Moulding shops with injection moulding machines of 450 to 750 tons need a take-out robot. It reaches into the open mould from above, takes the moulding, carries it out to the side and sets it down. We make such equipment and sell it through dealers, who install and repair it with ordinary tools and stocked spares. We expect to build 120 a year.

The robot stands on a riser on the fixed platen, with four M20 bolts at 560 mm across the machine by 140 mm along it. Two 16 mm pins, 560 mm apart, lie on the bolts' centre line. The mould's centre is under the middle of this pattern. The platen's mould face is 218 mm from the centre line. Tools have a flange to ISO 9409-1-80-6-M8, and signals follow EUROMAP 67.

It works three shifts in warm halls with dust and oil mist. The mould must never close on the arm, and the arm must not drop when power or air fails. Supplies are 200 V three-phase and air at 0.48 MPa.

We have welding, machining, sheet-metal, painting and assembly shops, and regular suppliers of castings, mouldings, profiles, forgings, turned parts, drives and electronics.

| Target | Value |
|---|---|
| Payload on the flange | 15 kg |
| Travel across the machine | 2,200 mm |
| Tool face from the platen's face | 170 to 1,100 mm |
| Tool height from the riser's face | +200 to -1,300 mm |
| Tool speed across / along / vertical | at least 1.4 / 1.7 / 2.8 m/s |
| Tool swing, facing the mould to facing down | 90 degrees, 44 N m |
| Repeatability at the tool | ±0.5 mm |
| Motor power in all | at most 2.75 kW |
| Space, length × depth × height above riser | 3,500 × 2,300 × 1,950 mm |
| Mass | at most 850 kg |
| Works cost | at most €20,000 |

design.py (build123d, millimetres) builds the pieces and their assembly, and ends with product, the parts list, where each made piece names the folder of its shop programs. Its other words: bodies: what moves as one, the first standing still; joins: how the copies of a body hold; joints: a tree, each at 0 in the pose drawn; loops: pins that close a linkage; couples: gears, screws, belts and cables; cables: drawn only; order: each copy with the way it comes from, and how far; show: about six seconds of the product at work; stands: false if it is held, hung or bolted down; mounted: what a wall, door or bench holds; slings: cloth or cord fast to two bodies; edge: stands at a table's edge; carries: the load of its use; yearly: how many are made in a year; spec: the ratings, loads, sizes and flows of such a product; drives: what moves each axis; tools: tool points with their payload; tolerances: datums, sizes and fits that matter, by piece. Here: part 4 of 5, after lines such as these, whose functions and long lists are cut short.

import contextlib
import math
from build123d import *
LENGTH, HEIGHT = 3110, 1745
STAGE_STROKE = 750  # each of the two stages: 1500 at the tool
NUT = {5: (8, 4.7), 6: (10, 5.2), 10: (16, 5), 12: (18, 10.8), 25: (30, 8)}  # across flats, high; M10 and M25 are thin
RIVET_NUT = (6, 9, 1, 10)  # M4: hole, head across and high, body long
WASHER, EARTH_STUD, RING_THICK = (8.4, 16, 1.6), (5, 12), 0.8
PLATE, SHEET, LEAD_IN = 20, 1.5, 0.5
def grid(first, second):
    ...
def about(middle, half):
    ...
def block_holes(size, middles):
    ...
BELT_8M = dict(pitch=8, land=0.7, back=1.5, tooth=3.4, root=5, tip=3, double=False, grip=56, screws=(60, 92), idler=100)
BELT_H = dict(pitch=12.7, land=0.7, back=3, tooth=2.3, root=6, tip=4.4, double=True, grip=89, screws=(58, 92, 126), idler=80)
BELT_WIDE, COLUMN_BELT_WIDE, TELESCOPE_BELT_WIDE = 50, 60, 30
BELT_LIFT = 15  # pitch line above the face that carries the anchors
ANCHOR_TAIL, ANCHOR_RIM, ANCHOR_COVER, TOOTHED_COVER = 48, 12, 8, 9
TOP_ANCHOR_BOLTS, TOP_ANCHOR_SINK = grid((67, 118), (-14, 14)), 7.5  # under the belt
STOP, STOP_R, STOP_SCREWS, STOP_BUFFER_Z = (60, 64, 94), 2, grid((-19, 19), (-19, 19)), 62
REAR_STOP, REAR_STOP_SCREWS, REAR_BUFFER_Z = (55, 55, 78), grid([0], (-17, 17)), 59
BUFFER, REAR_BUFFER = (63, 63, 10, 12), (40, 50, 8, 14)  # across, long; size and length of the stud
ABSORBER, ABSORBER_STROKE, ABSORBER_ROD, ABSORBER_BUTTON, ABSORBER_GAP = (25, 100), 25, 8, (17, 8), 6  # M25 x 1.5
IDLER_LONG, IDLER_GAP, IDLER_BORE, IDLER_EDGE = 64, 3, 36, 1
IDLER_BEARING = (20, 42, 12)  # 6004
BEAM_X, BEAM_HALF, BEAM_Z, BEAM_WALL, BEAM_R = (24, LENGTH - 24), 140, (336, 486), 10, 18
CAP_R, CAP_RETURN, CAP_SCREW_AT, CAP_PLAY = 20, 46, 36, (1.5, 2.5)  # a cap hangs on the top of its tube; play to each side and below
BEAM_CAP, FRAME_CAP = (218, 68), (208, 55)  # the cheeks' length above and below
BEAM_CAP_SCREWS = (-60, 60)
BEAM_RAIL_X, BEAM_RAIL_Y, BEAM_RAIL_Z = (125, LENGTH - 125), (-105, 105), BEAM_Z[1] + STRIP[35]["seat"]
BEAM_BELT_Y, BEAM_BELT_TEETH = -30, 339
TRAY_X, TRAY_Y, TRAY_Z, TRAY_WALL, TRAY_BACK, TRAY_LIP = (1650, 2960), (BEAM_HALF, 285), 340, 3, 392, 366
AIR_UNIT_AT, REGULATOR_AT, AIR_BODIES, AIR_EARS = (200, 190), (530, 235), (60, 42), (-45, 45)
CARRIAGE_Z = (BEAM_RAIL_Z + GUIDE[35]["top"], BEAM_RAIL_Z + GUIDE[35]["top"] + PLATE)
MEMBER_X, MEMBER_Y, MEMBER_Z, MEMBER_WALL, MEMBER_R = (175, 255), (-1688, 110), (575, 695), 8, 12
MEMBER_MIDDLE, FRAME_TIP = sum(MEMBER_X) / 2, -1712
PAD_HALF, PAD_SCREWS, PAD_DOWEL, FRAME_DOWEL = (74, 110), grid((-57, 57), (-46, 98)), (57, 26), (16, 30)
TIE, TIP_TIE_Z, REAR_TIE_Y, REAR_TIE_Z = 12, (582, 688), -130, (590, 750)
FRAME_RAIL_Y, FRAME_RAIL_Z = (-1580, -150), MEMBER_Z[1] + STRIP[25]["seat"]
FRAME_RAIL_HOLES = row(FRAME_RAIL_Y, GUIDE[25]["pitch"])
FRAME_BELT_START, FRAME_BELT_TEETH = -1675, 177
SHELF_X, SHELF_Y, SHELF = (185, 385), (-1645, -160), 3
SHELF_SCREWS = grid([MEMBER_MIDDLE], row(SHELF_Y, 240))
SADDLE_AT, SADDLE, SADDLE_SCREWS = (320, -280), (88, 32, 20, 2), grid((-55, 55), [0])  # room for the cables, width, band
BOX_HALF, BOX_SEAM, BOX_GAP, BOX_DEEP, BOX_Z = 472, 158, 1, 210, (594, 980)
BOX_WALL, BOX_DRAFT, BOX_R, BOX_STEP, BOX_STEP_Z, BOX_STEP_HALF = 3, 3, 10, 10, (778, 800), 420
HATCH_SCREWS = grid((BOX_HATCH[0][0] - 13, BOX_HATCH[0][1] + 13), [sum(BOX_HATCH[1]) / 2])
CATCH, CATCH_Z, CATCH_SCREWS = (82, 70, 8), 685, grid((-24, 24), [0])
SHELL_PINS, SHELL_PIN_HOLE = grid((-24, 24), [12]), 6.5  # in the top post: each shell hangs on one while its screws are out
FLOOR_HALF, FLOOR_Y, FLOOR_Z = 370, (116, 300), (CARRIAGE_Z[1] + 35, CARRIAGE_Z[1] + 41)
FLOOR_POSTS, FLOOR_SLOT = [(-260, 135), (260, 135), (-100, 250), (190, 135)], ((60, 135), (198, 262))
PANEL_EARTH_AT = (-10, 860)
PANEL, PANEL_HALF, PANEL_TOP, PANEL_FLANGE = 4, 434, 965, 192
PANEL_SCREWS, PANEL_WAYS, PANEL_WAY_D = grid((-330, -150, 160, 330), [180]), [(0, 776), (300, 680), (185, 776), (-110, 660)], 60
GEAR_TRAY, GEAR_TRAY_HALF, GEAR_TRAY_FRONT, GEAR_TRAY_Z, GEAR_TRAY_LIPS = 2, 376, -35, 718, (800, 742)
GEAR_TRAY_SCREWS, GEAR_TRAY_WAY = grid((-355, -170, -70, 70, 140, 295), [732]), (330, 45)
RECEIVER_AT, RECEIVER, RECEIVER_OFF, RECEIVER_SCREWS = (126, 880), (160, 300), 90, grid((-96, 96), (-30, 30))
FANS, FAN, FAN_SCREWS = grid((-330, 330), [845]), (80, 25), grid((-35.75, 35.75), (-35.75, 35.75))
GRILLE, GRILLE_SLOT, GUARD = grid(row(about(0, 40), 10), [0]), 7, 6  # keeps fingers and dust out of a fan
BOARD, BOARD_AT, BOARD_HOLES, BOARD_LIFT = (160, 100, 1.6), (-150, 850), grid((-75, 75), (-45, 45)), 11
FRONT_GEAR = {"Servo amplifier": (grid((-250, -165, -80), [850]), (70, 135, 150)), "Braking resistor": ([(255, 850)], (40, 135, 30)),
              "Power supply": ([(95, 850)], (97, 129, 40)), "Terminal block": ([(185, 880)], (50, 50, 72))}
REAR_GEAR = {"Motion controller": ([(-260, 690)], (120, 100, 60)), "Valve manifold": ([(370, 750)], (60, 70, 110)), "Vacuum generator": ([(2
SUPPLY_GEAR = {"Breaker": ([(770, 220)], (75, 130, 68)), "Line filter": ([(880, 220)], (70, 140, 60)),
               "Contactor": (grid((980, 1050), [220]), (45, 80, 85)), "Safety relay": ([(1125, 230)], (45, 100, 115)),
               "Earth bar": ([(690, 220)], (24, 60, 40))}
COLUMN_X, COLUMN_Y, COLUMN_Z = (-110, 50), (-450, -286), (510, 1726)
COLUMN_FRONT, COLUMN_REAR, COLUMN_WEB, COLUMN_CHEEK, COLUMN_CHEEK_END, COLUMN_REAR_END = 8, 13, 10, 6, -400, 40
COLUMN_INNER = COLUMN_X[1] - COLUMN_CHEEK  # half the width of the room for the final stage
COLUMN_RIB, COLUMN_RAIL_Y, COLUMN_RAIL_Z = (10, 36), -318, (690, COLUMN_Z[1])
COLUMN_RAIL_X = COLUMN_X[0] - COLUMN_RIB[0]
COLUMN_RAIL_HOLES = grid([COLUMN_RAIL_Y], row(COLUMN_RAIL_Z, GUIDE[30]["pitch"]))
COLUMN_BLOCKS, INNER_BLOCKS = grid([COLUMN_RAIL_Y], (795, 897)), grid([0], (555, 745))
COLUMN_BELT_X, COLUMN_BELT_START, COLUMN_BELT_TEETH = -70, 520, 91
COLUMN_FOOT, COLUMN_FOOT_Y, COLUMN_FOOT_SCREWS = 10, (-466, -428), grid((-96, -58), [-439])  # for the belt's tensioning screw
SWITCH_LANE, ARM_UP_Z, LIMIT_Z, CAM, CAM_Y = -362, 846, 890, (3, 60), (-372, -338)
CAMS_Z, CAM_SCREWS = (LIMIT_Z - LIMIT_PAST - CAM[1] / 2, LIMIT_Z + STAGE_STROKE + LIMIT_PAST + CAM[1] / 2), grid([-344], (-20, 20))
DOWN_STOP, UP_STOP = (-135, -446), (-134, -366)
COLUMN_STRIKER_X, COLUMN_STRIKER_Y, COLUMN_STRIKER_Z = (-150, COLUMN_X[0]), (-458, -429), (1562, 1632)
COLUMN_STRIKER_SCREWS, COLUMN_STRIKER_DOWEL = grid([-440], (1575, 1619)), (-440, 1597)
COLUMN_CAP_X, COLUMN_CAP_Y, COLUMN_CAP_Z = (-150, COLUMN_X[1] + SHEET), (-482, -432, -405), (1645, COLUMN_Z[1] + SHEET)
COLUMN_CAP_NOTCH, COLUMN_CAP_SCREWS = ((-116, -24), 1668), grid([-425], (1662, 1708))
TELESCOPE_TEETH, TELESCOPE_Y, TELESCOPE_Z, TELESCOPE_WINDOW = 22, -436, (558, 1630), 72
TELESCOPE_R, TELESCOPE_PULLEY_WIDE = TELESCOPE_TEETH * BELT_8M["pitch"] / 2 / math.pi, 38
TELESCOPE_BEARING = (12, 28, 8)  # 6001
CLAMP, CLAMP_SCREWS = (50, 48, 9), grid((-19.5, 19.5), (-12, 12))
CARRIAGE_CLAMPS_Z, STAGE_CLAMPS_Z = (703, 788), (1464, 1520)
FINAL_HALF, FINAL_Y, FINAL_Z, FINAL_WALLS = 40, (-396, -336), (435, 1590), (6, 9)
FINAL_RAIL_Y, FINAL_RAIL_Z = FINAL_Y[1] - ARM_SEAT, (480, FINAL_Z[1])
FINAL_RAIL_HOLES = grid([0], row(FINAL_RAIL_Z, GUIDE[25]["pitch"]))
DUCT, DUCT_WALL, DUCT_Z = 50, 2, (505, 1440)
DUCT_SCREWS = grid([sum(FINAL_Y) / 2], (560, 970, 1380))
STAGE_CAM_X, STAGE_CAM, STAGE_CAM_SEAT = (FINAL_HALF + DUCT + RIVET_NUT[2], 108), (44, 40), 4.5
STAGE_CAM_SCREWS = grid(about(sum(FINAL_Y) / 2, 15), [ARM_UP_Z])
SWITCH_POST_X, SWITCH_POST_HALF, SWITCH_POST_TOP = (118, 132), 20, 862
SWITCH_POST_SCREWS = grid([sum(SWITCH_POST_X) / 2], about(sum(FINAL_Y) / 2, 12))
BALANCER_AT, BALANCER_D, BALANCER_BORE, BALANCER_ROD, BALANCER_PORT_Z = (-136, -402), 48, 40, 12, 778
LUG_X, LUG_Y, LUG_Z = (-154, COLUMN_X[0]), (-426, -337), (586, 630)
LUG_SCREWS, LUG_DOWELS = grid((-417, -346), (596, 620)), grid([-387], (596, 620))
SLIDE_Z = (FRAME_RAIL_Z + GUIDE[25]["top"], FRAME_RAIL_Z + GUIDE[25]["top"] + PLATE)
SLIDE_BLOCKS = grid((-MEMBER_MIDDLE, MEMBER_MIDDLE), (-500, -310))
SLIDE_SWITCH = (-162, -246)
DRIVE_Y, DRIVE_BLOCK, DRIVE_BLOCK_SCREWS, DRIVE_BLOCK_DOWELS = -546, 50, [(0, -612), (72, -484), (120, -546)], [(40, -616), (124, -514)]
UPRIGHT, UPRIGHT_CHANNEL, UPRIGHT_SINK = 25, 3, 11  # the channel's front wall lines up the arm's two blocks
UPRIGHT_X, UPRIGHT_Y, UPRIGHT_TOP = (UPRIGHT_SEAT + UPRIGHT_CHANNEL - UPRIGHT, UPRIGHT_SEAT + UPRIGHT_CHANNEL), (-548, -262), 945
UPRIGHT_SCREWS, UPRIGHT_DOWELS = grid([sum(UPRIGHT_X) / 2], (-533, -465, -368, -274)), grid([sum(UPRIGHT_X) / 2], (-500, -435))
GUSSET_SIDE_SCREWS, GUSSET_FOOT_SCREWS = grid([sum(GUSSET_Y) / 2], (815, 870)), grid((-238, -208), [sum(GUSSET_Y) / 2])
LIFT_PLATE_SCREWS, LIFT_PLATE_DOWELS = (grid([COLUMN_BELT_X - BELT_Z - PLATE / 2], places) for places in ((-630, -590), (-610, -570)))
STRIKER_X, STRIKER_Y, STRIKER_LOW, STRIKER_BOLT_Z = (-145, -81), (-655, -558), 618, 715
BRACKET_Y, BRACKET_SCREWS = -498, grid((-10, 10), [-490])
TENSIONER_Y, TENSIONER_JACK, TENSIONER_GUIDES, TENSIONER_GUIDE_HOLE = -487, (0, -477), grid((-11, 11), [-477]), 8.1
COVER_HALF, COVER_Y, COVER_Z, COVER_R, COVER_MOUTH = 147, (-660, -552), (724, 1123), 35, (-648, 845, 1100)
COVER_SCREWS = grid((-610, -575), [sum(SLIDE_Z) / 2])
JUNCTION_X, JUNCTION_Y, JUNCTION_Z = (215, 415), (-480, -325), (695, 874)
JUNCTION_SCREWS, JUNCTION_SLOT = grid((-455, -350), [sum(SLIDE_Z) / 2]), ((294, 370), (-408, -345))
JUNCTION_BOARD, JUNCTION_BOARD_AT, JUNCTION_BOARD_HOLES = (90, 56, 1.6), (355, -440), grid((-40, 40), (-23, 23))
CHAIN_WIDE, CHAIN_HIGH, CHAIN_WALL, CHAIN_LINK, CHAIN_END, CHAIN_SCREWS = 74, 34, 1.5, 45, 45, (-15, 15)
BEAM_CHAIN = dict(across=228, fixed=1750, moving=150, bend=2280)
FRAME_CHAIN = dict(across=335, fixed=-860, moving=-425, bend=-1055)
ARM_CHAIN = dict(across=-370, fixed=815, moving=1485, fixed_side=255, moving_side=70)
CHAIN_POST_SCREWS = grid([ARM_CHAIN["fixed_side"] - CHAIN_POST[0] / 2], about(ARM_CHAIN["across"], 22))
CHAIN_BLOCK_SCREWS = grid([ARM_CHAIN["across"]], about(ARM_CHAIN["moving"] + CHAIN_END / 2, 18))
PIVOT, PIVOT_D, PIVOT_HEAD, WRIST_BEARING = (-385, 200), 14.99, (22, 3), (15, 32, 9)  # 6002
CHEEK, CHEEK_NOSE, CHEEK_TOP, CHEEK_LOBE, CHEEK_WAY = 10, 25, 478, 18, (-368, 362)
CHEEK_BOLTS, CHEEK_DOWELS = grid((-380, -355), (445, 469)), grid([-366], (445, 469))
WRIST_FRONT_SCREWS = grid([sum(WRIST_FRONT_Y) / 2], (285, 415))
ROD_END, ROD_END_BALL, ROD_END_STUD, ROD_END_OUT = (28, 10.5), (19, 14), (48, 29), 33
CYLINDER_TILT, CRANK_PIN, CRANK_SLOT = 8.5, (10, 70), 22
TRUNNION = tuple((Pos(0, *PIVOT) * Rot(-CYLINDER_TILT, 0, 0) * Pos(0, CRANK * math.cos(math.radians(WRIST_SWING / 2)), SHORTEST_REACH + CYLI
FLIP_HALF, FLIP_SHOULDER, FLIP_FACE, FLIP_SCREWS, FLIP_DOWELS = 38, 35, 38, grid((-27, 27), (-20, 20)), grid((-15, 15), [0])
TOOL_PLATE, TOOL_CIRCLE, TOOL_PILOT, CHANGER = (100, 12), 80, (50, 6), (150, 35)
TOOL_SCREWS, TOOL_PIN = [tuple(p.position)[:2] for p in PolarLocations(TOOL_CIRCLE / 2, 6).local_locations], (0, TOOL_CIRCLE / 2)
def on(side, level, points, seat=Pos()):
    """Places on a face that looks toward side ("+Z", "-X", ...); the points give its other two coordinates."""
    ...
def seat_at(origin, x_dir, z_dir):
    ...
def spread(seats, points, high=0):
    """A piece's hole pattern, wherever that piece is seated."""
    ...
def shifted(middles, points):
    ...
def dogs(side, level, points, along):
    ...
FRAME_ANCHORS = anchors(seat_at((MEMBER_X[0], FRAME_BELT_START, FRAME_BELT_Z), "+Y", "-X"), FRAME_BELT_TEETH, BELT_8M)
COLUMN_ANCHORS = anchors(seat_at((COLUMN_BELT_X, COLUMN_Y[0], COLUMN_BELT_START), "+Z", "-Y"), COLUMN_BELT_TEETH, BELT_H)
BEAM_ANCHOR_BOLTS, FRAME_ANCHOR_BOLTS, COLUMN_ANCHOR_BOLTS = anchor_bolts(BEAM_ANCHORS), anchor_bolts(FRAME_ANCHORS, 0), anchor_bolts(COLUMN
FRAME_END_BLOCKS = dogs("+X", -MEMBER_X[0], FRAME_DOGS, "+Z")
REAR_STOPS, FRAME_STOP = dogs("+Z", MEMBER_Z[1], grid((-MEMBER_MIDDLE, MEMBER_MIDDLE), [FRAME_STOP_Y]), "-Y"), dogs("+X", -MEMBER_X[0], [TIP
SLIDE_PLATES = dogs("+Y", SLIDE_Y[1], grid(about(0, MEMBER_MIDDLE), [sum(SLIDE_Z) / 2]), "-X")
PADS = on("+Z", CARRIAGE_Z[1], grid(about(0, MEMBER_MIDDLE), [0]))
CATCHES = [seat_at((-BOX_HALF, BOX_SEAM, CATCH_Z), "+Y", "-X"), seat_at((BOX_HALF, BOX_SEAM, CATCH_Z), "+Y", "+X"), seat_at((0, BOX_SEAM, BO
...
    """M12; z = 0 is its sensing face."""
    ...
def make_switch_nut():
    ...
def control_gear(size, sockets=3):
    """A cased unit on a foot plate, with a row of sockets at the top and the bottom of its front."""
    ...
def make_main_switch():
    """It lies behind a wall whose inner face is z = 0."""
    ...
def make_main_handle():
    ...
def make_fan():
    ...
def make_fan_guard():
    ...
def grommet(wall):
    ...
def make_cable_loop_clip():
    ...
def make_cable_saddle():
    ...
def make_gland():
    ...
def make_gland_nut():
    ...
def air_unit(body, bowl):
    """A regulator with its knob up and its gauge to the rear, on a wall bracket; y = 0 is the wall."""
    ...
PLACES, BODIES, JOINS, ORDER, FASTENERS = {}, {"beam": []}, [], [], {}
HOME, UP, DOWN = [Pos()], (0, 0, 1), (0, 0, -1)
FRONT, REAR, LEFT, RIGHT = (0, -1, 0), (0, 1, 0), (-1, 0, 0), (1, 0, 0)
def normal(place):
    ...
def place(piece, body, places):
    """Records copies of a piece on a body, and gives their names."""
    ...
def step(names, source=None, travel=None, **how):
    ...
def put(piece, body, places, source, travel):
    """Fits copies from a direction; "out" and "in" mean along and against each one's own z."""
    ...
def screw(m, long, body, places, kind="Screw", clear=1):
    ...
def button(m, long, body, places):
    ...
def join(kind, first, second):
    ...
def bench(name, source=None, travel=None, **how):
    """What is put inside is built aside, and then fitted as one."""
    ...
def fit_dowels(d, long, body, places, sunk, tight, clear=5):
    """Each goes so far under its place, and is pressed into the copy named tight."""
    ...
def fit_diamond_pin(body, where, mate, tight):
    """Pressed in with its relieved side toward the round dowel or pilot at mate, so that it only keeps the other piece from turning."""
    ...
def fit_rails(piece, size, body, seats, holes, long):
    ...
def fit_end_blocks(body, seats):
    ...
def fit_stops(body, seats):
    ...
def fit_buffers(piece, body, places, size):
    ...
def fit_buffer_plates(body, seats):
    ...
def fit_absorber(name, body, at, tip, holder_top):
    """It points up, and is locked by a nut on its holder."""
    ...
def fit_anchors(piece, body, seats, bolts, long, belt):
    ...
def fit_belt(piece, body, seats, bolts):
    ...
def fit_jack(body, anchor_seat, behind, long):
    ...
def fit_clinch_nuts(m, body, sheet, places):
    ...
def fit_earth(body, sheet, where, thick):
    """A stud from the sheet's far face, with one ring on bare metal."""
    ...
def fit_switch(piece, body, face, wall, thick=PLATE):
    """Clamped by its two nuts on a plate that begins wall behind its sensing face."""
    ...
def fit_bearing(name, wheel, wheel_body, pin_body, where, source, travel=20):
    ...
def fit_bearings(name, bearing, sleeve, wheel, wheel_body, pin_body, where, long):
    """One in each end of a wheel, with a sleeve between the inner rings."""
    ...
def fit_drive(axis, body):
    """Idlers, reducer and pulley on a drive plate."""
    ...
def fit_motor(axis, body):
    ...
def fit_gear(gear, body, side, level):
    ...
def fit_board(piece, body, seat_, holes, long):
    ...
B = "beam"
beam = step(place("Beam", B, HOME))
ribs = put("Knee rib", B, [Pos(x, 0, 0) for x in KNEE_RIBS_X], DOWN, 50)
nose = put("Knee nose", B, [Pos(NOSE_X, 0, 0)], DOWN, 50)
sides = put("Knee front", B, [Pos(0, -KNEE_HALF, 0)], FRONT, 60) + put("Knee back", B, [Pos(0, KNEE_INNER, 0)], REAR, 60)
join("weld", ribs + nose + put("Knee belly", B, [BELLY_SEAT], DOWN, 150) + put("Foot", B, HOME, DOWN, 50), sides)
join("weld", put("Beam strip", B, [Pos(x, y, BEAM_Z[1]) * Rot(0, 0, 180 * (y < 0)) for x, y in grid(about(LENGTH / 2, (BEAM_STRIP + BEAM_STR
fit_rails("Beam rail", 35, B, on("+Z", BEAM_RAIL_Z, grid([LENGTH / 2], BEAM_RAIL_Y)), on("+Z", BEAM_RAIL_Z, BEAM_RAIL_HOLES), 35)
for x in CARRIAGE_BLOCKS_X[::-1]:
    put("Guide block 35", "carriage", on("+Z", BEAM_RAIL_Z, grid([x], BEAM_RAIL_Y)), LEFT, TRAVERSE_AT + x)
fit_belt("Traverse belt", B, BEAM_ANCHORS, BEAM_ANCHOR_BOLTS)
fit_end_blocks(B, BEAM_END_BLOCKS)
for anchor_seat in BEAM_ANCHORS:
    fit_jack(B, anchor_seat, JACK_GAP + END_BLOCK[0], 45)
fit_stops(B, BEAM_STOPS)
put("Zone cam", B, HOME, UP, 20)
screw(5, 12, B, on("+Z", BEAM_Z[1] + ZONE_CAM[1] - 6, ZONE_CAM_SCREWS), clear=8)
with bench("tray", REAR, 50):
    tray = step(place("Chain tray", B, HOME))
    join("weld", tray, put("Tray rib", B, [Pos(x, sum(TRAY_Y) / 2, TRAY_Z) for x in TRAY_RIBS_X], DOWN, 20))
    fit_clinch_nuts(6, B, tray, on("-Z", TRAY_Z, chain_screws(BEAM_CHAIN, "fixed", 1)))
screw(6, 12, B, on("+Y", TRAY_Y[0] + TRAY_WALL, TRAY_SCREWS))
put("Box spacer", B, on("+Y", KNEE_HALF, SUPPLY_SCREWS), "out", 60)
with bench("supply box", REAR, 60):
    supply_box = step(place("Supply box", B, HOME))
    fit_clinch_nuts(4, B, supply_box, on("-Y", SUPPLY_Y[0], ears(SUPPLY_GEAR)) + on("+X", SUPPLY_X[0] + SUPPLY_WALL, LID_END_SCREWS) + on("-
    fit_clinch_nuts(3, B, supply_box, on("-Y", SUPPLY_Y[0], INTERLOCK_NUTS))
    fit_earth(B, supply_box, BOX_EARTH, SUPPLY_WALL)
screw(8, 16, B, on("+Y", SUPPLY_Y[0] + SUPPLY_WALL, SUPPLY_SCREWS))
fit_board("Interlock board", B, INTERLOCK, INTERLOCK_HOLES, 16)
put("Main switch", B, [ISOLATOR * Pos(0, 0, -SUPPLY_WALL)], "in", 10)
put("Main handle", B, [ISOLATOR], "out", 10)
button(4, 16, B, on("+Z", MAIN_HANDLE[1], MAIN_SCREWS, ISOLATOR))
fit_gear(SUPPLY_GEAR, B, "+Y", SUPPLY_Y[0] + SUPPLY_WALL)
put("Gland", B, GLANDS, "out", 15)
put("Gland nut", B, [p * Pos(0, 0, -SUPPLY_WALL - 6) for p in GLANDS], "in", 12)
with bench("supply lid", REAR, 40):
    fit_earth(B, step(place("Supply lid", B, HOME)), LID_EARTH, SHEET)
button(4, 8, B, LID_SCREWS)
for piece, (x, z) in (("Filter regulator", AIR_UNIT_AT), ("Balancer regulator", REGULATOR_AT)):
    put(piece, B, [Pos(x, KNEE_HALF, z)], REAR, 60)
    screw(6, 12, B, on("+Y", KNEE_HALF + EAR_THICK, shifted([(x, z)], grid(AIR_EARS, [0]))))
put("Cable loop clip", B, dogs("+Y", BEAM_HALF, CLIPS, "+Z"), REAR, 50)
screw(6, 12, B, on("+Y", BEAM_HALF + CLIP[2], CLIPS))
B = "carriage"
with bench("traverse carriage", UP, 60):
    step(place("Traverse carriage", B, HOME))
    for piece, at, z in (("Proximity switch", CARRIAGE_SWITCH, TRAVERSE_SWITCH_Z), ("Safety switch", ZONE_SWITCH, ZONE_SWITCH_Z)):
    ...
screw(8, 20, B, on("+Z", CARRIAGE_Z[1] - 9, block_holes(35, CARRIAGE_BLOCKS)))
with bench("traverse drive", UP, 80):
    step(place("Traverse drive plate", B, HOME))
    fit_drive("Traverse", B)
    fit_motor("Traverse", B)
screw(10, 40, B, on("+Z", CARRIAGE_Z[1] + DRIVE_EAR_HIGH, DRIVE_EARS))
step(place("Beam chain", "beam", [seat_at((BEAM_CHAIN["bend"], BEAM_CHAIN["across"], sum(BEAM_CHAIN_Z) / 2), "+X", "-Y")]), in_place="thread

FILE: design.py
button(6, 10, "beam", on("+Z", TRAY_Z + TRAY_WALL + CHAIN_WALL, chain_screws(BEAM_CHAIN, "fixed", 1)))
button(6, 10, B, on("+Z", CHAIN_SEAT_Z + CHAIN_WALL, chain_screws(BEAM_CHAIN, "moving", 1)))

# ---- crosswise frame: MAG fillet welds, then machined and painted
with bench("crosswise frame", UP, 200):
    left = step(place("Left member", B, HOME))
    ties = put("Tip tie", B, [Pos(0, MEMBER_Y[0], 0)], RIGHT, 30) + put("Rear tie", B, [Pos(0, REAR_TIE_Y, 0)], RIGHT, 30)
    right = put("Right member", B, HOME, RIGHT, 30)
    join("weld", ties, left + right)
    strips = put("Frame strip", B, [seat_at((side * MEMBER_MIDDLE, sum(FRAME_RAIL_Y) / 2, MEMBER_Z[1]), along, "+Z") for side, along in ((-1, "+Y"), (1, "-Y"))], UP, 20)
    for pad, bar, tube in zip(put("Member pad", B, PADS, DOWN, 30), strips, left + right):
        join("weld", [pad, bar], [tube])
join("press", put("Frame dowel", B, spread(PADS, [PAD_DOWEL], -15), UP, 45), ["Traverse carriage-1"])
screw(12, 30, B, spread(PADS, PAD_SCREWS, MEMBER_Z[0] - CARRIAGE_Z[1]))
FRAME_RAILS_X = about(0, MEMBER_MIDDLE)
fit_rails("Frame rail", 25, B, dogs("+Z", FRAME_RAIL_Z, grid(FRAME_RAILS_X, [sum(FRAME_RAIL_Y) / 2]), "+Y"), on("+Z", FRAME_RAIL_Z, grid(FRAME_RAILS_X, FRAME_RAIL_HOLES)), 25)
for y in (-310, -500):
    put("Guide block 25", "slide", dogs("+Z", FRAME_RAIL_Z, grid(FRAME_RAILS_X, [y]), "+Y"), FRONT, y - FRAME_TIP)
fit_belt("Crosswise belt", B, FRAME_ANCHORS, FRAME_ANCHOR_BOLTS)
fit_jack(B, FRAME_ANCHORS[1], REAR_TIE_Y + TIE - FRAME_ANCHORS[1].position.Y, 65)
fit_end_blocks(B, FRAME_END_BLOCKS)
fit_stops(B, FRAME_STOP)
fit_buffers("Buffer", B, on("+X", STOP[0] / 2, [(0, STOP_BUFFER_Z)], FRAME_STOP[0]), BUFFER)
put("Rear stop", B, REAR_STOPS, "out", 30)
screw(8, 80, B, spread(REAR_STOPS, REAR_STOP_SCREWS, REAR_STOP[2] - 9), clear=15)
fit_buffers("Rear buffer", B, [on("+X", REAR_STOP[0] / 2, [(0, REAR_BUFFER_Z)], s)[0] for s in REAR_STOPS], REAR_BUFFER)
with bench("shelf", DOWN, 20):
    fit_clinch_nuts(6, B, step(place("Shelf", B, HOME)), on("-Z", MEMBER_Z[0] - SHELF, SHELF_NUTS))
button(6, 10, B, on("-Z", MEMBER_Z[0] - SHELF, SHELF_SCREWS))

# ---- crosswise carriage with its two drives
B = "slide"
with bench("crosswise carriage", UP, 200):
    step(place("Crosswise carriage", B, HOME))
    for points, sunk in ((UPRIGHT_DOWELS, 20), (DRIVE_BLOCK_DOWELS[:1], 30)):
        fit_dowels(8, 30, B, on("+Z", SLIDE_Z[1], points), sunk, "Crosswise carriage-1")
    round_seat, diamond_seat = on("-Z", SLIDE_Z[0], DRIVE_BLOCK_DOWELS)
    fit_diamond_pin(B, diamond_seat, round_seat, "Crosswise carriage-1")
    fit_dowels(8, 40, B, on("+Z", SLIDE_Z[1], LIFT_PLATE_DOWELS), 30, "Crosswise carriage-1")
    with bench("upright", UP, 30):
        step(place("Upright", B, HOME))
        put("Gusset", B, HOME, LEFT, 30)
        screw(8, 30, B, on("+X", UPRIGHT_X[1] - 9, GUSSET_SIDE_SCREWS))
        put("Guide block 30", B, dogs("-X", COLUMN_RAIL_X, COLUMN_BLOCKS, "+Z"), RIGHT, 20)
        screw(8, 20, B, on("-X", UPRIGHT_X[0] + UPRIGHT_SINK, block_holes(30, COLUMN_BLOCKS)))
    screw(10, 35, B, on("-Z", SLIDE_Z[0], UPRIGHT_SCREWS))
    screw(8, 35, B, on("-Z", SLIDE_Z[0], GUSSET_FOOT_SCREWS))
    put("Chain post", B, HOME, UP, 30)
    put("Switch post", B, HOME, UP, 30)
    screw(6, 35, B, on("-Z", SLIDE_Z[0], CHAIN_POST_SCREWS + SWITCH_POST_SCREWS))
    fit_buffer_plates(B, SLIDE_PLATES)
screw(6, 20, B, on("+Z", SLIDE_Z[1] - 7, block_holes(25, SLIDE_BLOCKS)))
fit_switch("Proximity switch", B, Pos(*SLIDE_SWITCH, SLIDE_SWITCH_Z), SLIDE_Z[0] - SLIDE_SWITCH_Z)
fit_switch("Safety switch", B, ARM_UP_SWITCH, SWITCH_POST_X[0] - ARM_UP_SWITCH.position.X, SWITCH_POST_X[1] - SWITCH_POST_X[0])
fit_switch("Proximity switch", B, COLUMN_SWITCH * Rot(0, 0, 90), COLUMN_SWITCH.position.X - UPRIGHT_X[1], UPRIGHT)

# ---- the two stages and their doubling belt
B = "middle stage"
with bench("middle stage", DOWN, COLUMN_Z[1] - COLUMN_Z[0]):
    step(place("Middle stage", B, HOME))
    fit_rails("Column rail", 30, B, dogs("-X", COLUMN_RAIL_X, [(COLUMN_RAIL_Y, sum(COLUMN_RAIL_Z) / 2)], "+Z"), on("-X", COLUMN_RAIL_X, COLUMN_RAIL_HOLES), 30)
    put("Guide block 25", B, dogs("+Y", FINAL_RAIL_Y, INNER_BLOCKS, "+Z"), RIGHT, 90)
    screw(6, 18, B, on("+Y", COLUMN_Y[1], block_holes(25, INNER_BLOCKS)))
    land = BELT_LIFT - BELT_H["land"]
    fit_anchors("Column anchor", B, COLUMN_ANCHORS[:1], COLUMN_ANCHOR_BOLTS, 30, BELT_H)
    put("Top anchor", B, COLUMN_ANCHORS[1:], "out", 6)
    button(8, 25, B, spread(COLUMN_ANCHORS[1:], TOP_ANCHOR_BOLTS, land - TOP_ANCHOR_SINK))
    step(place("Vertical belt", B, COLUMN_ANCHORS[:1]), in_place="threaded")
    put("Column anchor cover", B, [s * Pos(0, 0, land) for s in COLUMN_ANCHORS], "out", 10)
    button(6, 20, B, spread(COLUMN_ANCHORS, anchor_screws(BELT_H, COLUMN_BELT_WIDE), land + TOOTHED_COVER))
    put("Column foot", B, HOME, DOWN, 20)
    screw(6, 20, B, on("-Z", COLUMN_Z[0] - COLUMN_FOOT, COLUMN_FOOT_SCREWS))
    fit_jack(B, COLUMN_ANCHORS[0], COLUMN_BELT_START - COLUMN_Z[0] + COLUMN_FOOT, 35)
    put("Switch cam", B, [Pos(0, 0, z) for z in CAMS_Z], LEFT, 10)
    button(4, 10, B, on("-X", COLUMN_X[0] - CAM[0], CAM_HOLES))
    fit_dowels(8, 30, B, on("-X", COLUMN_X[0], LUG_DOWELS), COLUMN_WEB, "Middle stage-1")
    put("Balancer lug", B, HOME, LEFT, 30)
    screw(8, 55, B, on("-X", LUG_X[0], LUG_SCREWS))
    fit_absorber("up stop", B, UP_STOP, SLIDE_Z[0] - ABSORBER_GAP, LUG_Z[1])
fit_absorber("down stop", "slide", DOWN_STOP, COLUMN_STRIKER_Z[0] - STAGE_STROKE - ABSORBER_GAP, SLIDE_Z[1])
fit_dowels(10, 30, B, on("-X", COLUMN_X[0], [COLUMN_STRIKER_DOWEL]), 15, "Middle stage-1")
put("Column striker", B, HOME, LEFT, 30)
screw(8, 45, B, on("-X", COLUMN_STRIKER_X[0] + 10, COLUMN_STRIKER_SCREWS))
B = "final stage"
with bench("final stage", UP, COLUMN_Z[1] - FINAL_Z[0] + 10):
    step(place("Final stage", B, HOME))
    fit_rails("Final rail", 25, B, dogs("+Y", FINAL_RAIL_Y, [(0, sum(FINAL_RAIL_Z) / 2)], "+Z"), on("+Y", FINAL_RAIL_Y, FINAL_RAIL_HOLES), 20)
    put("Clamp pad", B, HOME, FRONT, 20)
    # The doubling belt is clamped here by its middle, on the bench; its two ends are led over the pulleys and meet outside, at the carriage.
    put("Stage clamp", B, on("+Y", INNER_RUN_Y - BELT_8M["land"], grid([0], STAGE_CLAMPS_Z)), FRONT, 20)
    screw(5, 30, B, on("-Y", INNER_RUN_Y - BELT_8M["land"] - CLAMP[2], STAGE_CLAMP_SCREWS))
    cable_duct = put("Cable duct", B, HOME, RIGHT, 20)
    button(5, 10, B, on("+X", FINAL_HALF + DUCT_WALL, DUCT_SCREWS))
    join("crimp", put("Rivet nut", B, on("+X", FINAL_HALF + DUCT, STAGE_CAM_SCREWS), "out", 15), cable_duct)
    put("Stage cam", B, HOME, RIGHT, 10)
    screw(4, 16, B, on("+X", STAGE_CAM_X[0] + STAGE_CAM_SEAT, STAGE_CAM_SCREWS), "Button screw", 14)
    put("Chain block", B, HOME, RIGHT, 20)
    screw(5, 30, B, on("+X", ARM_CHAIN["moving_side"] - 6, CHAIN_BLOCK_SCREWS))
for wheel_body, z in zip(("lower pulley", "upper pulley"), TELESCOPE_Z):
    axle, half = seat_at((0, TELESCOPE_Y, z), "+Y", "+X"), TELESCOPE_PULLEY_WIDE / 2
    step(place("Pulley sleeve", "middle stage", [axle * Pos(0, 0, -COLUMN_INNER)]), path=[(25, 0, 0), (0, -60, 0)])
    with bench(wheel_body, FRONT, 60):
        wheel = step(place("Telescope pulley", wheel_body, [axle]))
        fit_bearings("Bearing 6001", TELESCOPE_BEARING, "Pulley core", wheel, wheel_body, "middle stage", axle * Pos(0, 0, -half), TELESCOPE_PULLEY_WIDE)
    put("Pulley sleeve", "middle stage", [axle * Pos(0, 0, half)], FRONT, 40)
    put("Shoulder screw", "middle stage", [axle * Pos(0, 0, COLUMN_X[1])], "out", SHOULDER_LONG + 17)
B = "slide"
put("Carriage clamp", B, on("-Y", OUTER_RUN_Y + BELT_8M["land"], grid([0], CARRIAGE_CLAMPS_Z)), FRONT, 220)
step(place("Telescope belt", "middle stage", HOME), in_place="threaded")
put("Belt bracket", B, HOME, FRONT, 20)
screw(6, 65, B, on("+Z", BRACKET_TOP, BRACKET_SCREWS))
screw(5, 45, B, on("-Y", BRACKET_Y, shifted([(0, CARRIAGE_CLAMPS_Z[1])], CLAMP_SCREWS)))
with bench("belt tensioner", path=[(0, 0, -14), (0, -210, 0)]):
    tensioner = step(place("Belt tensioner", B, HOME))
    fit_dowels(8, 40, B, on("+Z", TENSIONER_Z[1], TENSIONER_GUIDES), 15, tensioner[0])
screw(5, 30, B, on("-Y", TENSIONER_Y, shifted([(0, CARRIAGE_CLAMPS_Z[0])], CLAMP_SCREWS)))
screw(8, 110, B, on("+Z", BRACKET_TOP, [TENSIONER_JACK]))
BALANCER = [Pos(*BALANCER_AT, SLIDE_Z[1])]
with bench("balancer", UP, 300):
    step(place("Balancer", B, BALANCER) + place("Balancer rod", "middle stage", BALANCER))
    put("Nut M12", "middle stage", [Pos(*BALANCER_AT, LUG_Z[1])], DOWN, 80)
put("Nut M12", "middle stage", [Pos(*BALANCER_AT, LUG_Z[0] - NUT[12][1])], DOWN, 20)
put("Column cap", "middle stage", HOME, UP, 100)
button(4, 8, "middle stage", on("+X", COLUMN_CAP_X[1], COLUMN_CAP_SCREWS))
with bench("vertical drive", UP, 90):
    step(place("Vertical drive plate", B, HOME))
    fit_drive("Vertical", B)
    fit_motor("Vertical", B)
put("Striker", B, HOME, DOWN, 30)
screw(10, 65, B, on("-Z", STRIKER_BOLT_Z, LIFT_PLATE_SCREWS), clear=50)
with bench("crosswise drive", DOWN, 230):
    step(place("Crosswise drive plate", B, HOME))
    fit_drive("Crosswise", B)
screw(10, 40, B, on("+Z", SLIDE_Z[1], DRIVE_BLOCK_SCREWS))
fit_motor("Crosswise", B)

# ---- wrist
B = "final stage"
CHEEKS, ROD = [Pos(-FINAL_HALF - CHEEK, 0, 0), Pos(FINAL_HALF, 0, 0)], CYLINDER * Pos(0, 0, -CYLINDER_REACH)
with bench("wrist", DOWN, 80):
    with bench("flip block"):
        flip = step(place("Flip block", "flip", [FLIP]))
        fit_bearing("Bearing 6002", flip, "flip", B, on("+X", -FLIP_SHOULDER, [PIVOT])[0], "out", 2 * FLIP_HALF)
        put("Pivot sleeve", B, on("+X", WRIST_BEARING[2] - FLIP_SHOULDER, [PIVOT]), "out", 2 * FLIP_HALF)
        put("Bearing spacer", "flip", on("+X", WRIST_BEARING[2] - FLIP_SHOULDER, [PIVOT]), "out", 2 * FLIP_HALF)
        fit_bearing("Bearing 6002", flip, "flip", B, on("+X", FLIP_SHOULDER - WRIST_BEARING[2], [PIVOT])[0], "out")
        with bench("cylinder", UP, 60):
            step(place("Wrist cylinder", "cylinder", [CYLINDER]) + place("Wrist rod", "rod", [ROD]))
            put("Thin nut M10", "rod", [ROD * Pos(0, 0, ROD_END_OUT - NUT[10][1])], "in", 10)
            put("Rod end", "rod", [ROD], "in", 25)
        join("press", put("Crank pin", "flip", on("+X", -CRANK_PIN[1] / 2, [CRANK_AT], FLIP), RIGHT, 80), flip)
    for cheek_seat, side, source in zip(CHEEKS, (-1, 1), (LEFT, RIGHT)):
        put("Pivot shim", B, on("-X" if side < 0 else "+X", side * FLIP_SHOULDER, [PIVOT]), source, 10)
        with bench("left cheek" if side < 0 else "right cheek", source, 20):
            cheek = step(place("Wrist cheek", B, [cheek_seat]))
            join("press", put("Trunnion bush", B, on("+X" if side < 0 else "-X", side * FINAL_HALF, [TRUNNION]), "out", 15), cheek)
    put("Wrist front", B, HOME, FRONT, 30)
    button(5, 20, B, on("-X", -FINAL_HALF - CHEEK, WRIST_FRONT_SCREWS) + on("+X", FINAL_HALF + CHEEK, WRIST_FRONT_SCREWS))
    put("Wrist pivot", B, on("+X", LEAD_IN - FINAL_HALF - CHEEK, [PIVOT]), RIGHT, 105)
    put("Shaft washer", B, on("-X", -FINAL_HALF - CHEEK, [PIVOT]), "out", 10)
    screw(8, 16, B, on("-X", -FINAL_HALF - CHEEK - 3, [PIVOT]))
    fit_dowels(6, 16, "flip", on("+Z", FLIP_FACE, FLIP_DOWELS, FLIP), 10.5, "Flip block-1")
    put("Tool plate", "flip", [FLIP], "out", 20)
    screw(6, 16, "flip", on("+Z", FLIP_FACE + TOOL_PLATE[1] - 7, FLIP_SCREWS, FLIP))
for k, (side, sign) in enumerate((("-X", -1), ("+X", 1))):
    fit_dowels(6, 16, B, on(side, sign * (FINAL_HALF + CHEEK), CHEEK_DOWELS), 16, f"Wrist cheek-{k + 1}")
screw(6, 110, B, on("+X", FINAL_HALF + CHEEK, CHEEK_BOLTS))
put("Lock nut M6", B, on("-X", -FINAL_HALF - CHEEK, CHEEK_BOLTS), "out", 12)
TOOL = FLIP * Pos(0, 0, FLIP_FACE + TOOL_PLATE[1])
fit_diamond_pin("flip", TOOL * Pos(*TOOL_PIN), TOOL, "Tool plate-1")
put("Tool changer", "flip", [TOOL], "out", 20)
screw(8, 30, "flip", on("+Z", CHANGER[1] - 15, TOOL_SCREWS, TOOL))

# ---- chains and covers of the crosswise carriage
B = "slide"
step(place("Frame chain", "carriage", [seat_at((FRAME_CHAIN["across"], FRAME_CHAIN["bend"], sum(FRAME_CHAIN_Z) / 2), "-Y", "-X")]), in_place="threaded")
button(6, 10, "carriage", on("+Z", MEMBER_Z[0] + CHAIN_WALL, swapped(chain_screws(FRAME_CHAIN, "fixed", -1))))
put("Cable saddle", "carriage", on("+Z", MEMBER_Z[0], [SADDLE_AT]), UP, 40)
button(6, 10, "carriage", on("+Z", MEMBER_Z[0] + SADDLE[3], shifted([SADDLE_AT], SADDLE_SCREWS)))
button(6, 10, B, on("-Z", SLIDE_Z[0] - CHAIN_WALL, swapped(chain_screws(FRAME_CHAIN, "moving", -1))))
step(place("Arm chain", B, [seat_at((sum(ARM_CHAIN_X) / 2, ARM_CHAIN["across"], ARM_CHAIN_BEND), "+Z", "-Y")]), in_place="threaded")
button(6, 10, B, on("+X", ARM_CHAIN["fixed_side"] + CHAIN_WALL, swapped(chain_screws(ARM_CHAIN, "fixed", 1))))
button(6, 10, "final stage", on("+X", ARM_CHAIN["moving_side"] + CHAIN_WALL, swapped(chain_screws(ARM_CHAIN, "moving", 1))))
fit_board("Junction board", B, Pos(*JUNCTION_BOARD_AT, SLIDE_Z[1]), JUNCTION_BOARD_HOLES, 20)
put("Junction cover", B, HOME, RIGHT, 210)
button(5, 10, B, on("+X", JUNCTION_X[1], JUNCTION_SCREWS))
put("Drive cover", B, HOME, FRONT, 120)
button(5, 10, B, on("-X", -COVER_HALF, COVER_SCREWS) + on("+X", COVER_HALF, COVER_SCREWS))

# ---- control box
B = "carriage"
put("Floor post", B, on("+Z", CARRIAGE_Z[1], FLOOR_POSTS), UP, 12)
put("Box floor", B, HOME, REAR, 200)
screw(8, 55, B, on("+Z", FLOOR_Z[1], FLOOR_POSTS))
PANEL_EARTH, RECEIVER_SEAT = dogs("-Y", BOX_SEAM + PANEL, [PANEL_EARTH_AT], "+Z")[0], on("+Y", BOX_SEAM + PANEL, [RECEIVER_AT])[0]
with bench("panel", UP, 150):
    fit_earth(B, step(place("Box panel", B, HOME)), PANEL_EARTH, PANEL)
    put("Grommet", B, on("+Y", BOX_SEAM, PANEL_WAYS), "out", 15)
    put("Catch post", B, CATCHES, REAR, 60)
    screw(5, 12, B, post_screws(0))
    fit_dowels(6, 12, B, spread(CATCHES[2:], SHELL_PINS), 13.7, "Catch post-3")
    fit_gear(FRONT_GEAR, B, "-Y", BOX_SEAM)
    with bench("gear tray", FRONT, 200):
        fit_clinch_nuts(4, B, step(place("Gear tray", B, HOME)), on("-Y", BOX_SEAM - GEAR_TRAY, GEAR_TRAY_SCREWS))
        put("Tray grommet", B, on("+Z", GEAR_TRAY_Z, [GEAR_TRAY_WAY]), "out", 15)
    button(4, 10, B, on("+Y", BOX_SEAM + PANEL, GEAR_TRAY_SCREWS))
button(6, 10, B, on("+Z", FLOOR_Z[1] + PANEL, PANEL_SCREWS))
put("Receiver", B, [RECEIVER_SEAT], "out", 30)
screw(6, 12, B, on("-Y", BOX_SEAM, shifted([RECEIVER_AT], RECEIVER_SCREWS)))
fit_gear(REAR_GEAR, B, "+Y", BOX_SEAM + PANEL)
put("Fan", B, on("+Y", BOX_SEAM + PANEL, FANS), "out", 30)
put("Fan guard", B, on("+Y", BOX_SEAM + PANEL + FAN[1], FANS), "out", 10)
screw(4, 35, B, on("+Y", BOX_SEAM + PANEL + FAN[1] + GUARD, shifted(FANS, FAN_SCREWS)))
CONTROL_BOARD = on("+Y", BOX_SEAM + PANEL, [BOARD_AT])[0]
fit_board("Control board", B, CONTROL_BOARD, BOARD_HOLES, 16)
step(place("Front shell", B, HOME), path=[(0, 0, BOX_WALL), (0, -50, 0), (0, 0, 450)])
with bench("rear shell", path=[(0, 0, BOX_WALL), (0, 230, 0)]):
    rear_shell, hatch_y = step(place("Rear shell", B, HOME)), BOX_SEAM + BOX_DEEP - BOX_STEP
    join("crimp", put("Rivet nut", B, on("+Y", hatch_y, HATCH_SCREWS), "out", 15), rear_shell)
    put("Hatch", B, [Pos(0, hatch_y + RIVET_NUT[2], 0)], REAR, 10)
    button(4, 16, B, on("+Y", hatch_y + RIVET_NUT[2] + SHEET, HATCH_SCREWS))
put("Catch plate", B, CATCHES, "out", 20)
button(5, 20, B, spread(CATCHES, CATCH_SCREWS, CATCH[2]))

# ---- end caps
for piece, body, cap_seat, across, high in (
        ("Beam cap", "beam", Pos(0, 0, BEAM_Z[0]), BEAM_CAP_SCREWS, BEAM_Z[1] - BEAM_Z[0]),
        ("Beam cap", "beam", Pos(LENGTH, 0, BEAM_Z[0]) * Rot(0, 0, 180), BEAM_CAP_SCREWS, BEAM_Z[1] - BEAM_Z[0]),
        ("Frame cap", "carriage", Pos(0, FRAME_TIP, MEMBER_Z[0]) * Rot(0, 0, 90), FRAME_RAILS_X, MEMBER_Z[1] - MEMBER_Z[0])):
    put(piece, body, [cap_seat], normal(cap_seat * Rot(0, -90, 0)), BEAM_CAP[0])
    button(5, 10, body, on("+Z", high + SHEET, grid([CAP_SCREW_AT], across), cap_seat))


def copies(piece, shape):
    return [where * shape for where in PLACES[piece]]


if __name__ == "__main__":
    assembly = Compound(children=[
        PLACES["Beam"][0] * make_beam(),  # Beam-1
        *copies("Knee rib", make_knee_rib()),  # Knee rib
        PLACES["Knee nose"][0] * make_knee_nose(),  # Knee nose-1
        PLACES["Knee front"][0] * make_knee_front(),  # Knee front-1
        PLACES["Knee back"][0] * make_knee_back(),  # Knee back-1
        PLACES["Knee belly"][0] * make_knee_belly(),  # Knee belly-1
        PLACES["Foot"][0] * make_foot(),  # Foot-1
        *copies("Beam strip", make_beam_strip()),  # Beam strip

        *copies("Beam rail", rail(35, BEAM_RAIL_X)),  # Beam rail
        *copies("Guide block 35", guide_block(35)),  # Guide block 35
        *copies("Guide block 30", guide_block(30)),  # Guide block 30
        *copies("Belt anchor", make_belt_anchor()),  # Belt anchor
        *copies("Washer M8", ring(*WASHER)),  # Washer M8
        PLACES["Traverse belt"][0] * standing_belt(BELT_8M, BELT_WIDE, BEAM_BELT_TEETH),  # Traverse belt-1
        *copies("Anchor cover", make_anchor_cover()),  # Anchor cover
        *copies("End block", make_end_block()),  # End block
        *copies("Stop block", make_stop_block()),  # Stop block
        *copies("Buffer", buffer(*BUFFER)),  # Buffer
        *copies("Buffer plate", make_buffer_plate()),  # Buffer plate
        PLACES["Zone cam"][0] * make_zone_cam(),  # Zone cam-1
        PLACES["Chain tray"][0] * make_chain_tray(),  # Chain tray-1
        *copies("Tray rib", make_tray_rib()),  # Tray rib
        *copies("Clinch nut M6", clinch_nut(6)),  # Clinch nut M6
        *copies("Box spacer", make_box_spacer()),  # Box spacer
        PLACES["Supply box"][0] * make_supply_box(),  # Supply box-1
        *copies("Clinch nut M4", clinch_nut(4)),  # Clinch nut M4
        *copies("Clinch nut M3", clinch_nut(3)),  # Clinch nut M3
        PLACES["Interlock board"][0] * make_interlock_board(),  # Interlock board-1
        PLACES["Main switch"][0] * make_main_switch(),  # Main switch-1
        PLACES["Main handle"][0] * make_main_handle(),  # Main handle-1
        *copies("Earth stud", make_earth_stud()),  # Earth stud
        *copies("Ring terminal", make_ring_terminal()),  # Ring terminal
        *copies("Lock nut M5", lock_nut(5)),  # Lock nut M5
        PLACES["Breaker"][0] * control_gear(SUPPLY_GEAR["Breaker"][1]),  # Breaker-1
        PLACES["Line filter"][0] * control_gear(SUPPLY_GEAR["Line filter"][1]),  # Line filter-1
        *copies("Contactor", control_gear(SUPPLY_GEAR["Contactor"][1])),  # Contactor
        PLACES["Safety relay"][0] * control_gear(SUPPLY_GEAR["Safety relay"][1]),  # Safety relay-1
        PLACES["Earth bar"][0] * control_gear(SUPPLY_GEAR["Earth bar"][1]),  # Earth bar-1
        *copies("Gland", make_gland()),  # Gland
        *copies("Gland nut", make_gland_nut()),  # Gland nut
        PLACES["Supply lid"][0] * make_supply_lid(),  # Supply lid-1
        PLACES["Filter regulator"][0] * air_unit(AIR_BODIES[0], 65),  # Filter regulator-1
        PLACES["Balancer regulator"][0] * air_unit(AIR_BODIES[1], 10),  # Balancer regulator-1
        *copies("Cable loop clip", make_cable_loop_clip()),  # Cable loop clip
        PLACES["Traverse carriage"][0] * make_traverse_carriage(),  # Traverse carriage-1
        *copies("Proximity switch", make_proximity_switch()),  # Proximity switch
        *copies("Safety switch", make_proximity_switch()),  # Safety switch
        *copies("Switch nut", make_switch_nut()),  # Switch nut
        PLACES["Traverse drive plate"][0] * make_traverse_drive_plate(),  # Traverse drive plate-1
        PLACES["Traverse reducer"][0] * reducer(DRIVES["Traverse"]),  # Traverse reducer-1
        PLACES["Traverse reducer output"][0] * make_reducer_output(),  # Traverse reducer output-1
        PLACES["Traverse reducer input"][0] * make_reducer_input(),  # Traverse reducer input-1
        *copies("Key", make_key()),  # Key
        PLACES["Traverse pulley"][0] * drive_pulley(DRIVES["Traverse"]),  # Traverse pulley-1
        *copies("Shaft washer", ring(9, 30, 3)),  # Shaft washer
        *copies("Idler", make_idler()),  # Idler
        *copies("Column idler", make_column_idler()),  # Column idler
        *copies("Bearing 6004 outer ring", outer_ring(IDLER_BEARING)),  # Bearing 6004 outer ring
        *copies("Bearing 6004 inner ring", inner_ring(IDLER_BEARING)),  # Bearing 6004 inner ring
        *copies("Idler sleeve", ring(20.1, 26, IDLER_LONG - 2 * IDLER_BEARING[2])),  # Idler sleeve
        *copies("Idler pin", make_idler_pin()),  # Idler pin
        *copies("Idler shim", ring(20.1, 26, IDLER_GAP)),  # Idler shim
        PLACES["Traverse belt bight"][0] * bight(DRIVES["Traverse"]),  # Traverse belt bight-1
        PLACES["Traverse motor"][0] * motor(DRIVES["Traverse"]),  # Traverse motor-1
        PLACES["Traverse rotor"][0] * rotor(DRIVES["Traverse"]),  # Traverse rotor-1
        PLACES["Beam chain"][0] * make_beam_chain(),  # Beam chain-1
        PLACES["Left member"][0] * make_left_member(),  # Left member-1
        PLACES["Tip tie"][0] * make_tip_tie(),  # Tip tie-1
        PLACES["Rear tie"][0] * make_rear_tie(),  # Rear tie-1
        PLACES["Right member"][0] * make_right_member(),  # Right member-1
        *copies("Member pad", make_member_pad()),  # Member pad
        *copies("Frame strip", make_frame_strip()),  # Frame strip
        *copies("Frame dowel", dowel(*FRAME_DOWEL)),  # Frame dowel
        *copies("Frame rail", rail(25, FRAME_RAIL_Y)),  # Frame rail
        *copies("Guide block 25", guide_block(25)),  # Guide block 25
        PLACES["Crosswise belt"][0] * standing_belt(BELT_8M, BELT_WIDE, FRAME_BELT_TEETH),  # Crosswise belt-1
        PLACES["Shelf"][0] * make_shelf(),  # Shelf-1
        *copies("Rear stop", make_rear_stop()),  # Rear stop
        *copies("Rear buffer", buffer(*REAR_BUFFER)),  # Rear buffer
        PLACES["Crosswise carriage"][0] * make_crosswise_carriage(),  # Crosswise carriage-1
        PLACES["Upright"][0] * make_upright(),  # Upright-1
        PLACES["Gusset"][0] * make_gusset(),  # Gusset-1
        PLACES["Chain post"][0] * make_chain_post(),  # Chain post-1
        PLACES["Switch post"][0] * make_switch_post(),  # Switch post-1
        PLACES["Striker"][0] * make_striker(),  # Striker-1
        PLACES["Middle stage"][0] * make_middle_stage(),  # Middle stage-1
        PLACES["Column rail"][0] * rail(30, COLUMN_RAIL_Z),  # Column rail-1
        PLACES["Column anchor"][0] * make_column_anchor(),  # Column anchor-1
        PLACES["Top anchor"][0] * make_top_anchor(),  # Top anchor-1
        PLACES["Vertical belt"][0] * standing_belt(BELT_H, COLUMN_BELT_WIDE, COLUMN_BELT_TEETH),  # Vertical belt-1
        *copies("Column anchor cover", make_column_anchor_cover()),  # Column anchor cover
        PLACES["Column foot"][0] * make_column_foot(),  # Column foot-1
        PLACES["Column striker"][0] * make_column_striker(),  # Column striker-1
        *copies("Switch cam", make_switch_cam()),  # Switch cam
        PLACES["Stage cam"][0] * make_stage_cam(),  # Stage cam-1
        *copies("Shock absorber", make_shock_absorber()),  # Shock absorber
        *copies("Absorber rod", make_absorber_rod()),  # Absorber rod
        *copies("Absorber nut", nut(ABSORBER[0])),  # Absorber nut
        PLACES["Final stage"][0] * make_final_stage(),  # Final stage-1
        PLACES["Final rail"][0] * rail(25, FINAL_RAIL_Z),  # Final rail-1
        PLACES["Clamp pad"][0] * make_clamp_pad(),  # Clamp pad-1
        *copies("Stage clamp", make_stage_clamp()),  # Stage clamp
        PLACES["Cable duct"][0] * make_cable_duct(),  # Cable duct-1
        PLACES["Chain block"][0] * make_chain_block(),  # Chain block-1
        *copies("Pulley sleeve", ring(12.1, 16, COLUMN_INNER - TELESCOPE_PULLEY_WIDE / 2)),  # Pulley sleeve
        *copies("Telescope pulley", make_telescope_pulley()),  # Telescope pulley
        *copies("Bearing 6001 outer ring", outer_ring(TELESCOPE_BEARING)),  # Bearing 6001 outer ring
        *copies("Bearing 6001 inner ring", inner_ring(TELESCOPE_BEARING)),  # Bearing 6001 inner ring
        *copies("Pulley core", ring(12.1, 16, TELESCOPE_PULLEY_WIDE - 2 * TELESCOPE_BEARING[2])),  # Pulley core
        *copies("Shoulder screw", make_shoulder_screw()),  # Shoulder screw
        *copies("Carriage clamp", make_carriage_clamp()),  # Carriage clamp
        PLACES["Telescope belt"][0] * make_telescope_belt(),  # Telescope belt-1
        PLACES["Belt bracket"][0] * make_belt_bracket(),  # Belt bracket-1
        PLACES["Belt tensioner"][0] * make_belt_tensioner(),  # Belt tensioner-1
        PLACES["Balancer"][0] * make_balancer(),  # Balancer-1
        PLACES["Balancer rod"][0] * make_balancer_rod(),  # Balancer rod-1
        *copies("Nut M12", nut(12)),  # Nut M12
        PLACES["Balancer lug"][0] * make_balancer_lug(),  # Balancer lug-1
        PLACES["Column cap"][0] * make_column_cap(),  # Column cap-1
        PLACES["Vertical drive plate"][0] * make_vertical_drive_plate(),  # Vertical drive plate-1
        PLACES["Vertical reducer"][0] * reducer(DRIVES["Vertical"]),  # Vertical reducer-1
        PLACES["Vertical reducer output"][0] * make_reducer_output(),  # Vertical reducer output-1
        PLACES["Vertical reducer input"][0] * make_reducer_input(),  # Vertical reducer input-1
        PLACES["Vertical pulley"][0] * drive_pulley(DRIVES["Vertical"]),  # Vertical pulley-1
        PLACES["Vertical belt bight"][0] * bight(DRIVES["Vertical"]),  # Vertical belt bight-1
        PLACES["Vertical motor"][0] * motor(DRIVES["Vertical"]),  # Vertical motor-1
        PLACES["Vertical rotor"][0] * rotor(DRIVES["Vertical"]),  # Vertical rotor-1
        PLACES["Crosswise drive plate"][0] * make_crosswise_drive_plate(),  # Crosswise drive plate-1
        PLACES["Crosswise reducer"][0] * reducer(DRIVES["Crosswise"]),  # Crosswise reducer-1
        PLACES["Crosswise reducer output"][0] * make_reducer_output(),  # Crosswise reducer output-1
        PLACES["Crosswise reducer input"][0] * make_reducer_input(),  # Crosswise reducer input-1
        PLACES["Crosswise pulley"][0] * drive_pulley(DRIVES["Crosswise"]),  # Crosswise pulley-1
        PLACES["Crosswise belt bight"][0] * bight(DRIVES["Crosswise"]),  # Crosswise belt bight-1
        PLACES["Crosswise motor"][0] * motor(DRIVES["Crosswise"]),  # Crosswise motor-1
        PLACES["Crosswise rotor"][0] * rotor(DRIVES["Crosswise"]),  # Crosswise rotor-1
        PLACES["Flip block"][0] * make_flip_block(),  # Flip block-1
        *copies("Bearing 6002 outer ring", outer_ring(WRIST_BEARING)),  # Bearing 6002 outer ring
        *copies("Bearing 6002 inner ring", inner_ring(WRIST_BEARING)),  # Bearing 6002 inner ring
        PLACES["Pivot sleeve"][0] * ring(15.1, 20, 2 * (FLIP_SHOULDER - WRIST_BEARING[2])),  # Pivot sleeve-1
        PLACES["Bearing spacer"][0] * ring(28, 31.9, 2 * (FLIP_SHOULDER - WRIST_BEARING[2])),  # Bearing spacer-1
        PLACES["Wrist cylinder"][0] * make_wrist_cylinder(),  # Wrist cylinder-1
        PLACES["Wrist rod"][0] * make_wrist_rod(),  # Wrist rod-1
        PLACES["Thin nut M10"][0] * nut(10),  # Thin nut M10-1
        PLACES["Rod end"][0] * make_rod_end(),  # Rod end-1
        PLACES["Crank pin"][0] * dowel(*CRANK_PIN),  # Crank pin-1
        *copies("Pivot shim", ring(15.1, 20, FINAL_HALF - FLIP_SHOULDER)),  # Pivot shim
        *copies("Wrist cheek", make_wrist_cheek()),  # Wrist cheek
        *copies("Trunnion bush", make_bush()),  # Trunnion bush
        PLACES["Wrist front"][0] * make_wrist_front(),  # Wrist front-1
        PLACES["Wrist pivot"][0] * make_wrist_pivot(),  # Wrist pivot-1
        PLACES["Tool plate"][0] * make_tool_plate(),  # Tool plate-1
        *copies("Lock nut M6", lock_nut(6)),  # Lock nut M6
        PLACES["Tool changer"][0] * make_tool_changer(),  # Tool changer-1
        PLACES["Frame chain"][0] * make_frame_chain(),  # Frame chain-1
        PLACES["Cable saddle"][0] * make_cable_saddle(),  # Cable saddle-1
        PLACES["Arm chain"][0] * make_arm_chain(),  # Arm chain-1
        *copies("Board spacer", ring(3.2, 6, BOARD_LIFT)),  # Board spacer
        PLACES["Junction board"][0] * make_junction_board(),  # Junction board-1
        PLACES["Junction cover"][0] * make_junction_cover(),  # Junction cover-1
        PLACES["Drive cover"][0] * make_drive_cover(),  # Drive cover-1
        *copies("Floor post", ring(9, 24, FLOOR_Z[0] - CARRIAGE_Z[1])),  # Floor post
        PLACES["Box floor"][0] * make_box_floor(),  # Box floor-1
        PLACES["Box panel"][0] * make_box_panel(),  # Box panel-1
        *copies("Grommet", grommet(PANEL)),  # Grommet
        PLACES["Gear tray"][0] * make_gear_tray(),  # Gear tray-1
        PLACES["Tray grommet"][0] * grommet(GEAR_TRAY),  # Tray grommet-1
        PLACES["Receiver"][0] * make_receiver(),  # Receiver-1
        *copies("Servo amplifier", control_gear(FRONT_GEAR["Servo amplifier"][1])),  # Servo amplifier
        PLACES["Braking resistor"][0] * control_gear(FRONT_GEAR["Braking resistor"][1]),  # Braking resistor-1
        PLACES["Power supply"][0] * control_gear(FRONT_GEAR["Power supply"][1]),  # Power supply-1
        PLACES["Motion controller"][0] * control_gear(REAR_GEAR["Motion controller"][1]),  # Motion controller-1
        PLACES["Valve manifold"][0] * control_gear(REAR_GEAR["Valve manifold"][1]),  # Valve manifold-1
        PLACES["Vacuum generator"][0] * control_gear(REAR_GEAR["Vacuum generator"][1]),  # Vacuum generator-1
        PLACES["Terminal block"][0] * control_gear(FRONT_GEAR["Terminal block"][1]),  # Terminal block-1
        *copies("Fan", make_fan()),  # Fan
        *copies("Fan guard", make_fan_guard()),  # Fan guard
        PLACES["Control board"][0] * make_control_board(),  # Control board-1
        *copies("Catch post", make_catch_post()),  # Catch post
        PLACES["Front shell"][0] * make_front_shell(),  # Front shell-1
        PLACES["Rear shell"][0] * make_rear_shell(),  # Rear shell-1
        PLACES["Hatch"][0] * make_hatch(),  # Hatch-1
        *copies("Rivet nut", make_rivet_nut()),  # Rivet nut
        *copies("Catch plate", make_catch_plate()),  # Catch plate
        *copies("Beam cap", make_beam_cap()),  # Beam cap
        PLACES["Frame cap"][0] * make_frame_cap(),  # Frame cap-1
        *copies("Button screw M4x8", button_screw(4, 8)),  # Button screw M4x8
        *copies("Button screw M4x10", button_screw(4, 10)),  # Button screw M4x10
        *copies("Button screw M4x16", button_screw(4, 16)),  # Button screw M4x16
        *copies("Button screw M5x10", button_screw(5, 10)),  # Button screw M5x10
        *copies("Button screw M5x20", button_screw(5, 20)),  # Button screw M5x20
        *copies("Button screw M6x10", button_screw(6, 10)),  # Button screw M6x10
        *copies("Button screw M6x20", button_screw(6, 20)),  # Button screw M6x20
        *copies("Button screw M8x25", button_screw(8, 25)),  # Button screw M8x25
        *copies("Dowel 6x12", dowel(6, 12)),  # Dowel 6x12
        *copies("Dowel 6x16", dowel(6, 16)),  # Dowel 6x16
        *copies("Dowel 8x30", dowel(8, 30)),  # Dowel 8x30
        *copies("Dowel 8x40", dowel(8, 40)),  # Dowel 8x40
        *copies("Dowel 10x30", dowel(10, 30)),  # Dowel 10x30
        *copies("Diamond pin", make_diamond_pin()),  # Diamond pin
        *copies("Screw M3x16", cap_screw(3, 16)),  # Screw M3x16
        *copies("Screw M3x20", cap_screw(3, 20)),  # Screw M3x20
        *copies("Screw M4x8", cap_screw(4, 8)),  # Screw M4x8
        *copies("Screw M4x35", cap_screw(4, 35)),  # Screw M4x35
        *copies("Screw M5x12", cap_screw(5, 12)),  # Screw M5x12
        *copies("Screw M5x30", cap_screw(5, 30)),  # Screw M5x30
        *copies("Screw M5x45", cap_screw(5, 45)),  # Screw M5x45
        *copies("Screw M6x12", cap_screw(6, 12)),  # Screw M6x12
        *copies("Screw M6x16", cap_screw(6, 16)),  # Screw M6x16
        *copies("Screw M6x18", cap_screw(6, 18)),  # Screw M6x18
        *copies("Screw M6x20", cap_screw(6, 20)),  # Screw M6x20
        *copies("Screw M6x25", cap_screw(6, 25)),  # Screw M6x25
        *copies("Screw M6x35", cap_screw(6, 35)),  # Screw M6x35
        *copies("Screw M6x45", cap_screw(6, 45)),  # Screw M6x45
        *copies("Screw M6x65", cap_screw(6, 65)),  # Screw M6x65
        *copies("Screw M6x110", cap_screw(6, 110)),  # Screw M6x110
        *copies("Screw M8x16", cap_screw(8, 16)),  # Screw M8x16
        *copies("Screw M8x20", cap_screw(8, 20)),  # Screw M8x20
        *copies("Screw M8x25", cap_screw(8, 25)),  # Screw M8x25
        *copies("Screw M8x30", cap_screw(8, 30)),  # Screw M8x30
        *copies("Screw M8x35", cap_screw(8, 35)),  # Screw M8x35
        *copies("Screw M8x45", cap_screw(8, 45)),  # Screw M8x45
        *copies("Screw M8x55", cap_screw(8, 55)),  # Screw M8x55
        *copies("Screw M8x80", cap_screw(8, 80)),  # Screw M8x80
        *copies("Screw M8x110", cap_screw(8, 110)),  # Screw M8x110
        *copies("Screw M10x25", cap_screw(10, 25)),  # Screw M10x25
        *copies("Screw M10x35", cap_screw(10, 35)),  # Screw M10x35
        *copies("Screw M10x40", cap_screw(10, 40)),  # Screw M10x40
        *copies("Screw M10x65", cap_screw(10, 65)),  # Screw M10x65
        *copies("Screw M10x100", cap_screw(10, 100)),  # Screw M10x100
        *copies("Screw M12x30", cap_screw(12, 30)),  # Screw M12x30
    ])

# ================================================================ product
STEEL, SHEET_STEEL, ALUMINIUM, PROFILE = "mild steel S235", "steel DC01", "aluminium 6061-T6", "aluminium 6063-T6"
CREAM, IVORY, WHITE, BLUE, ZINC, ANODISED = "#d9c48a paint", "#e6dfae plastic", "#eceeee paint", "#14235c paint", "zinc steel", "anodised aluminium"
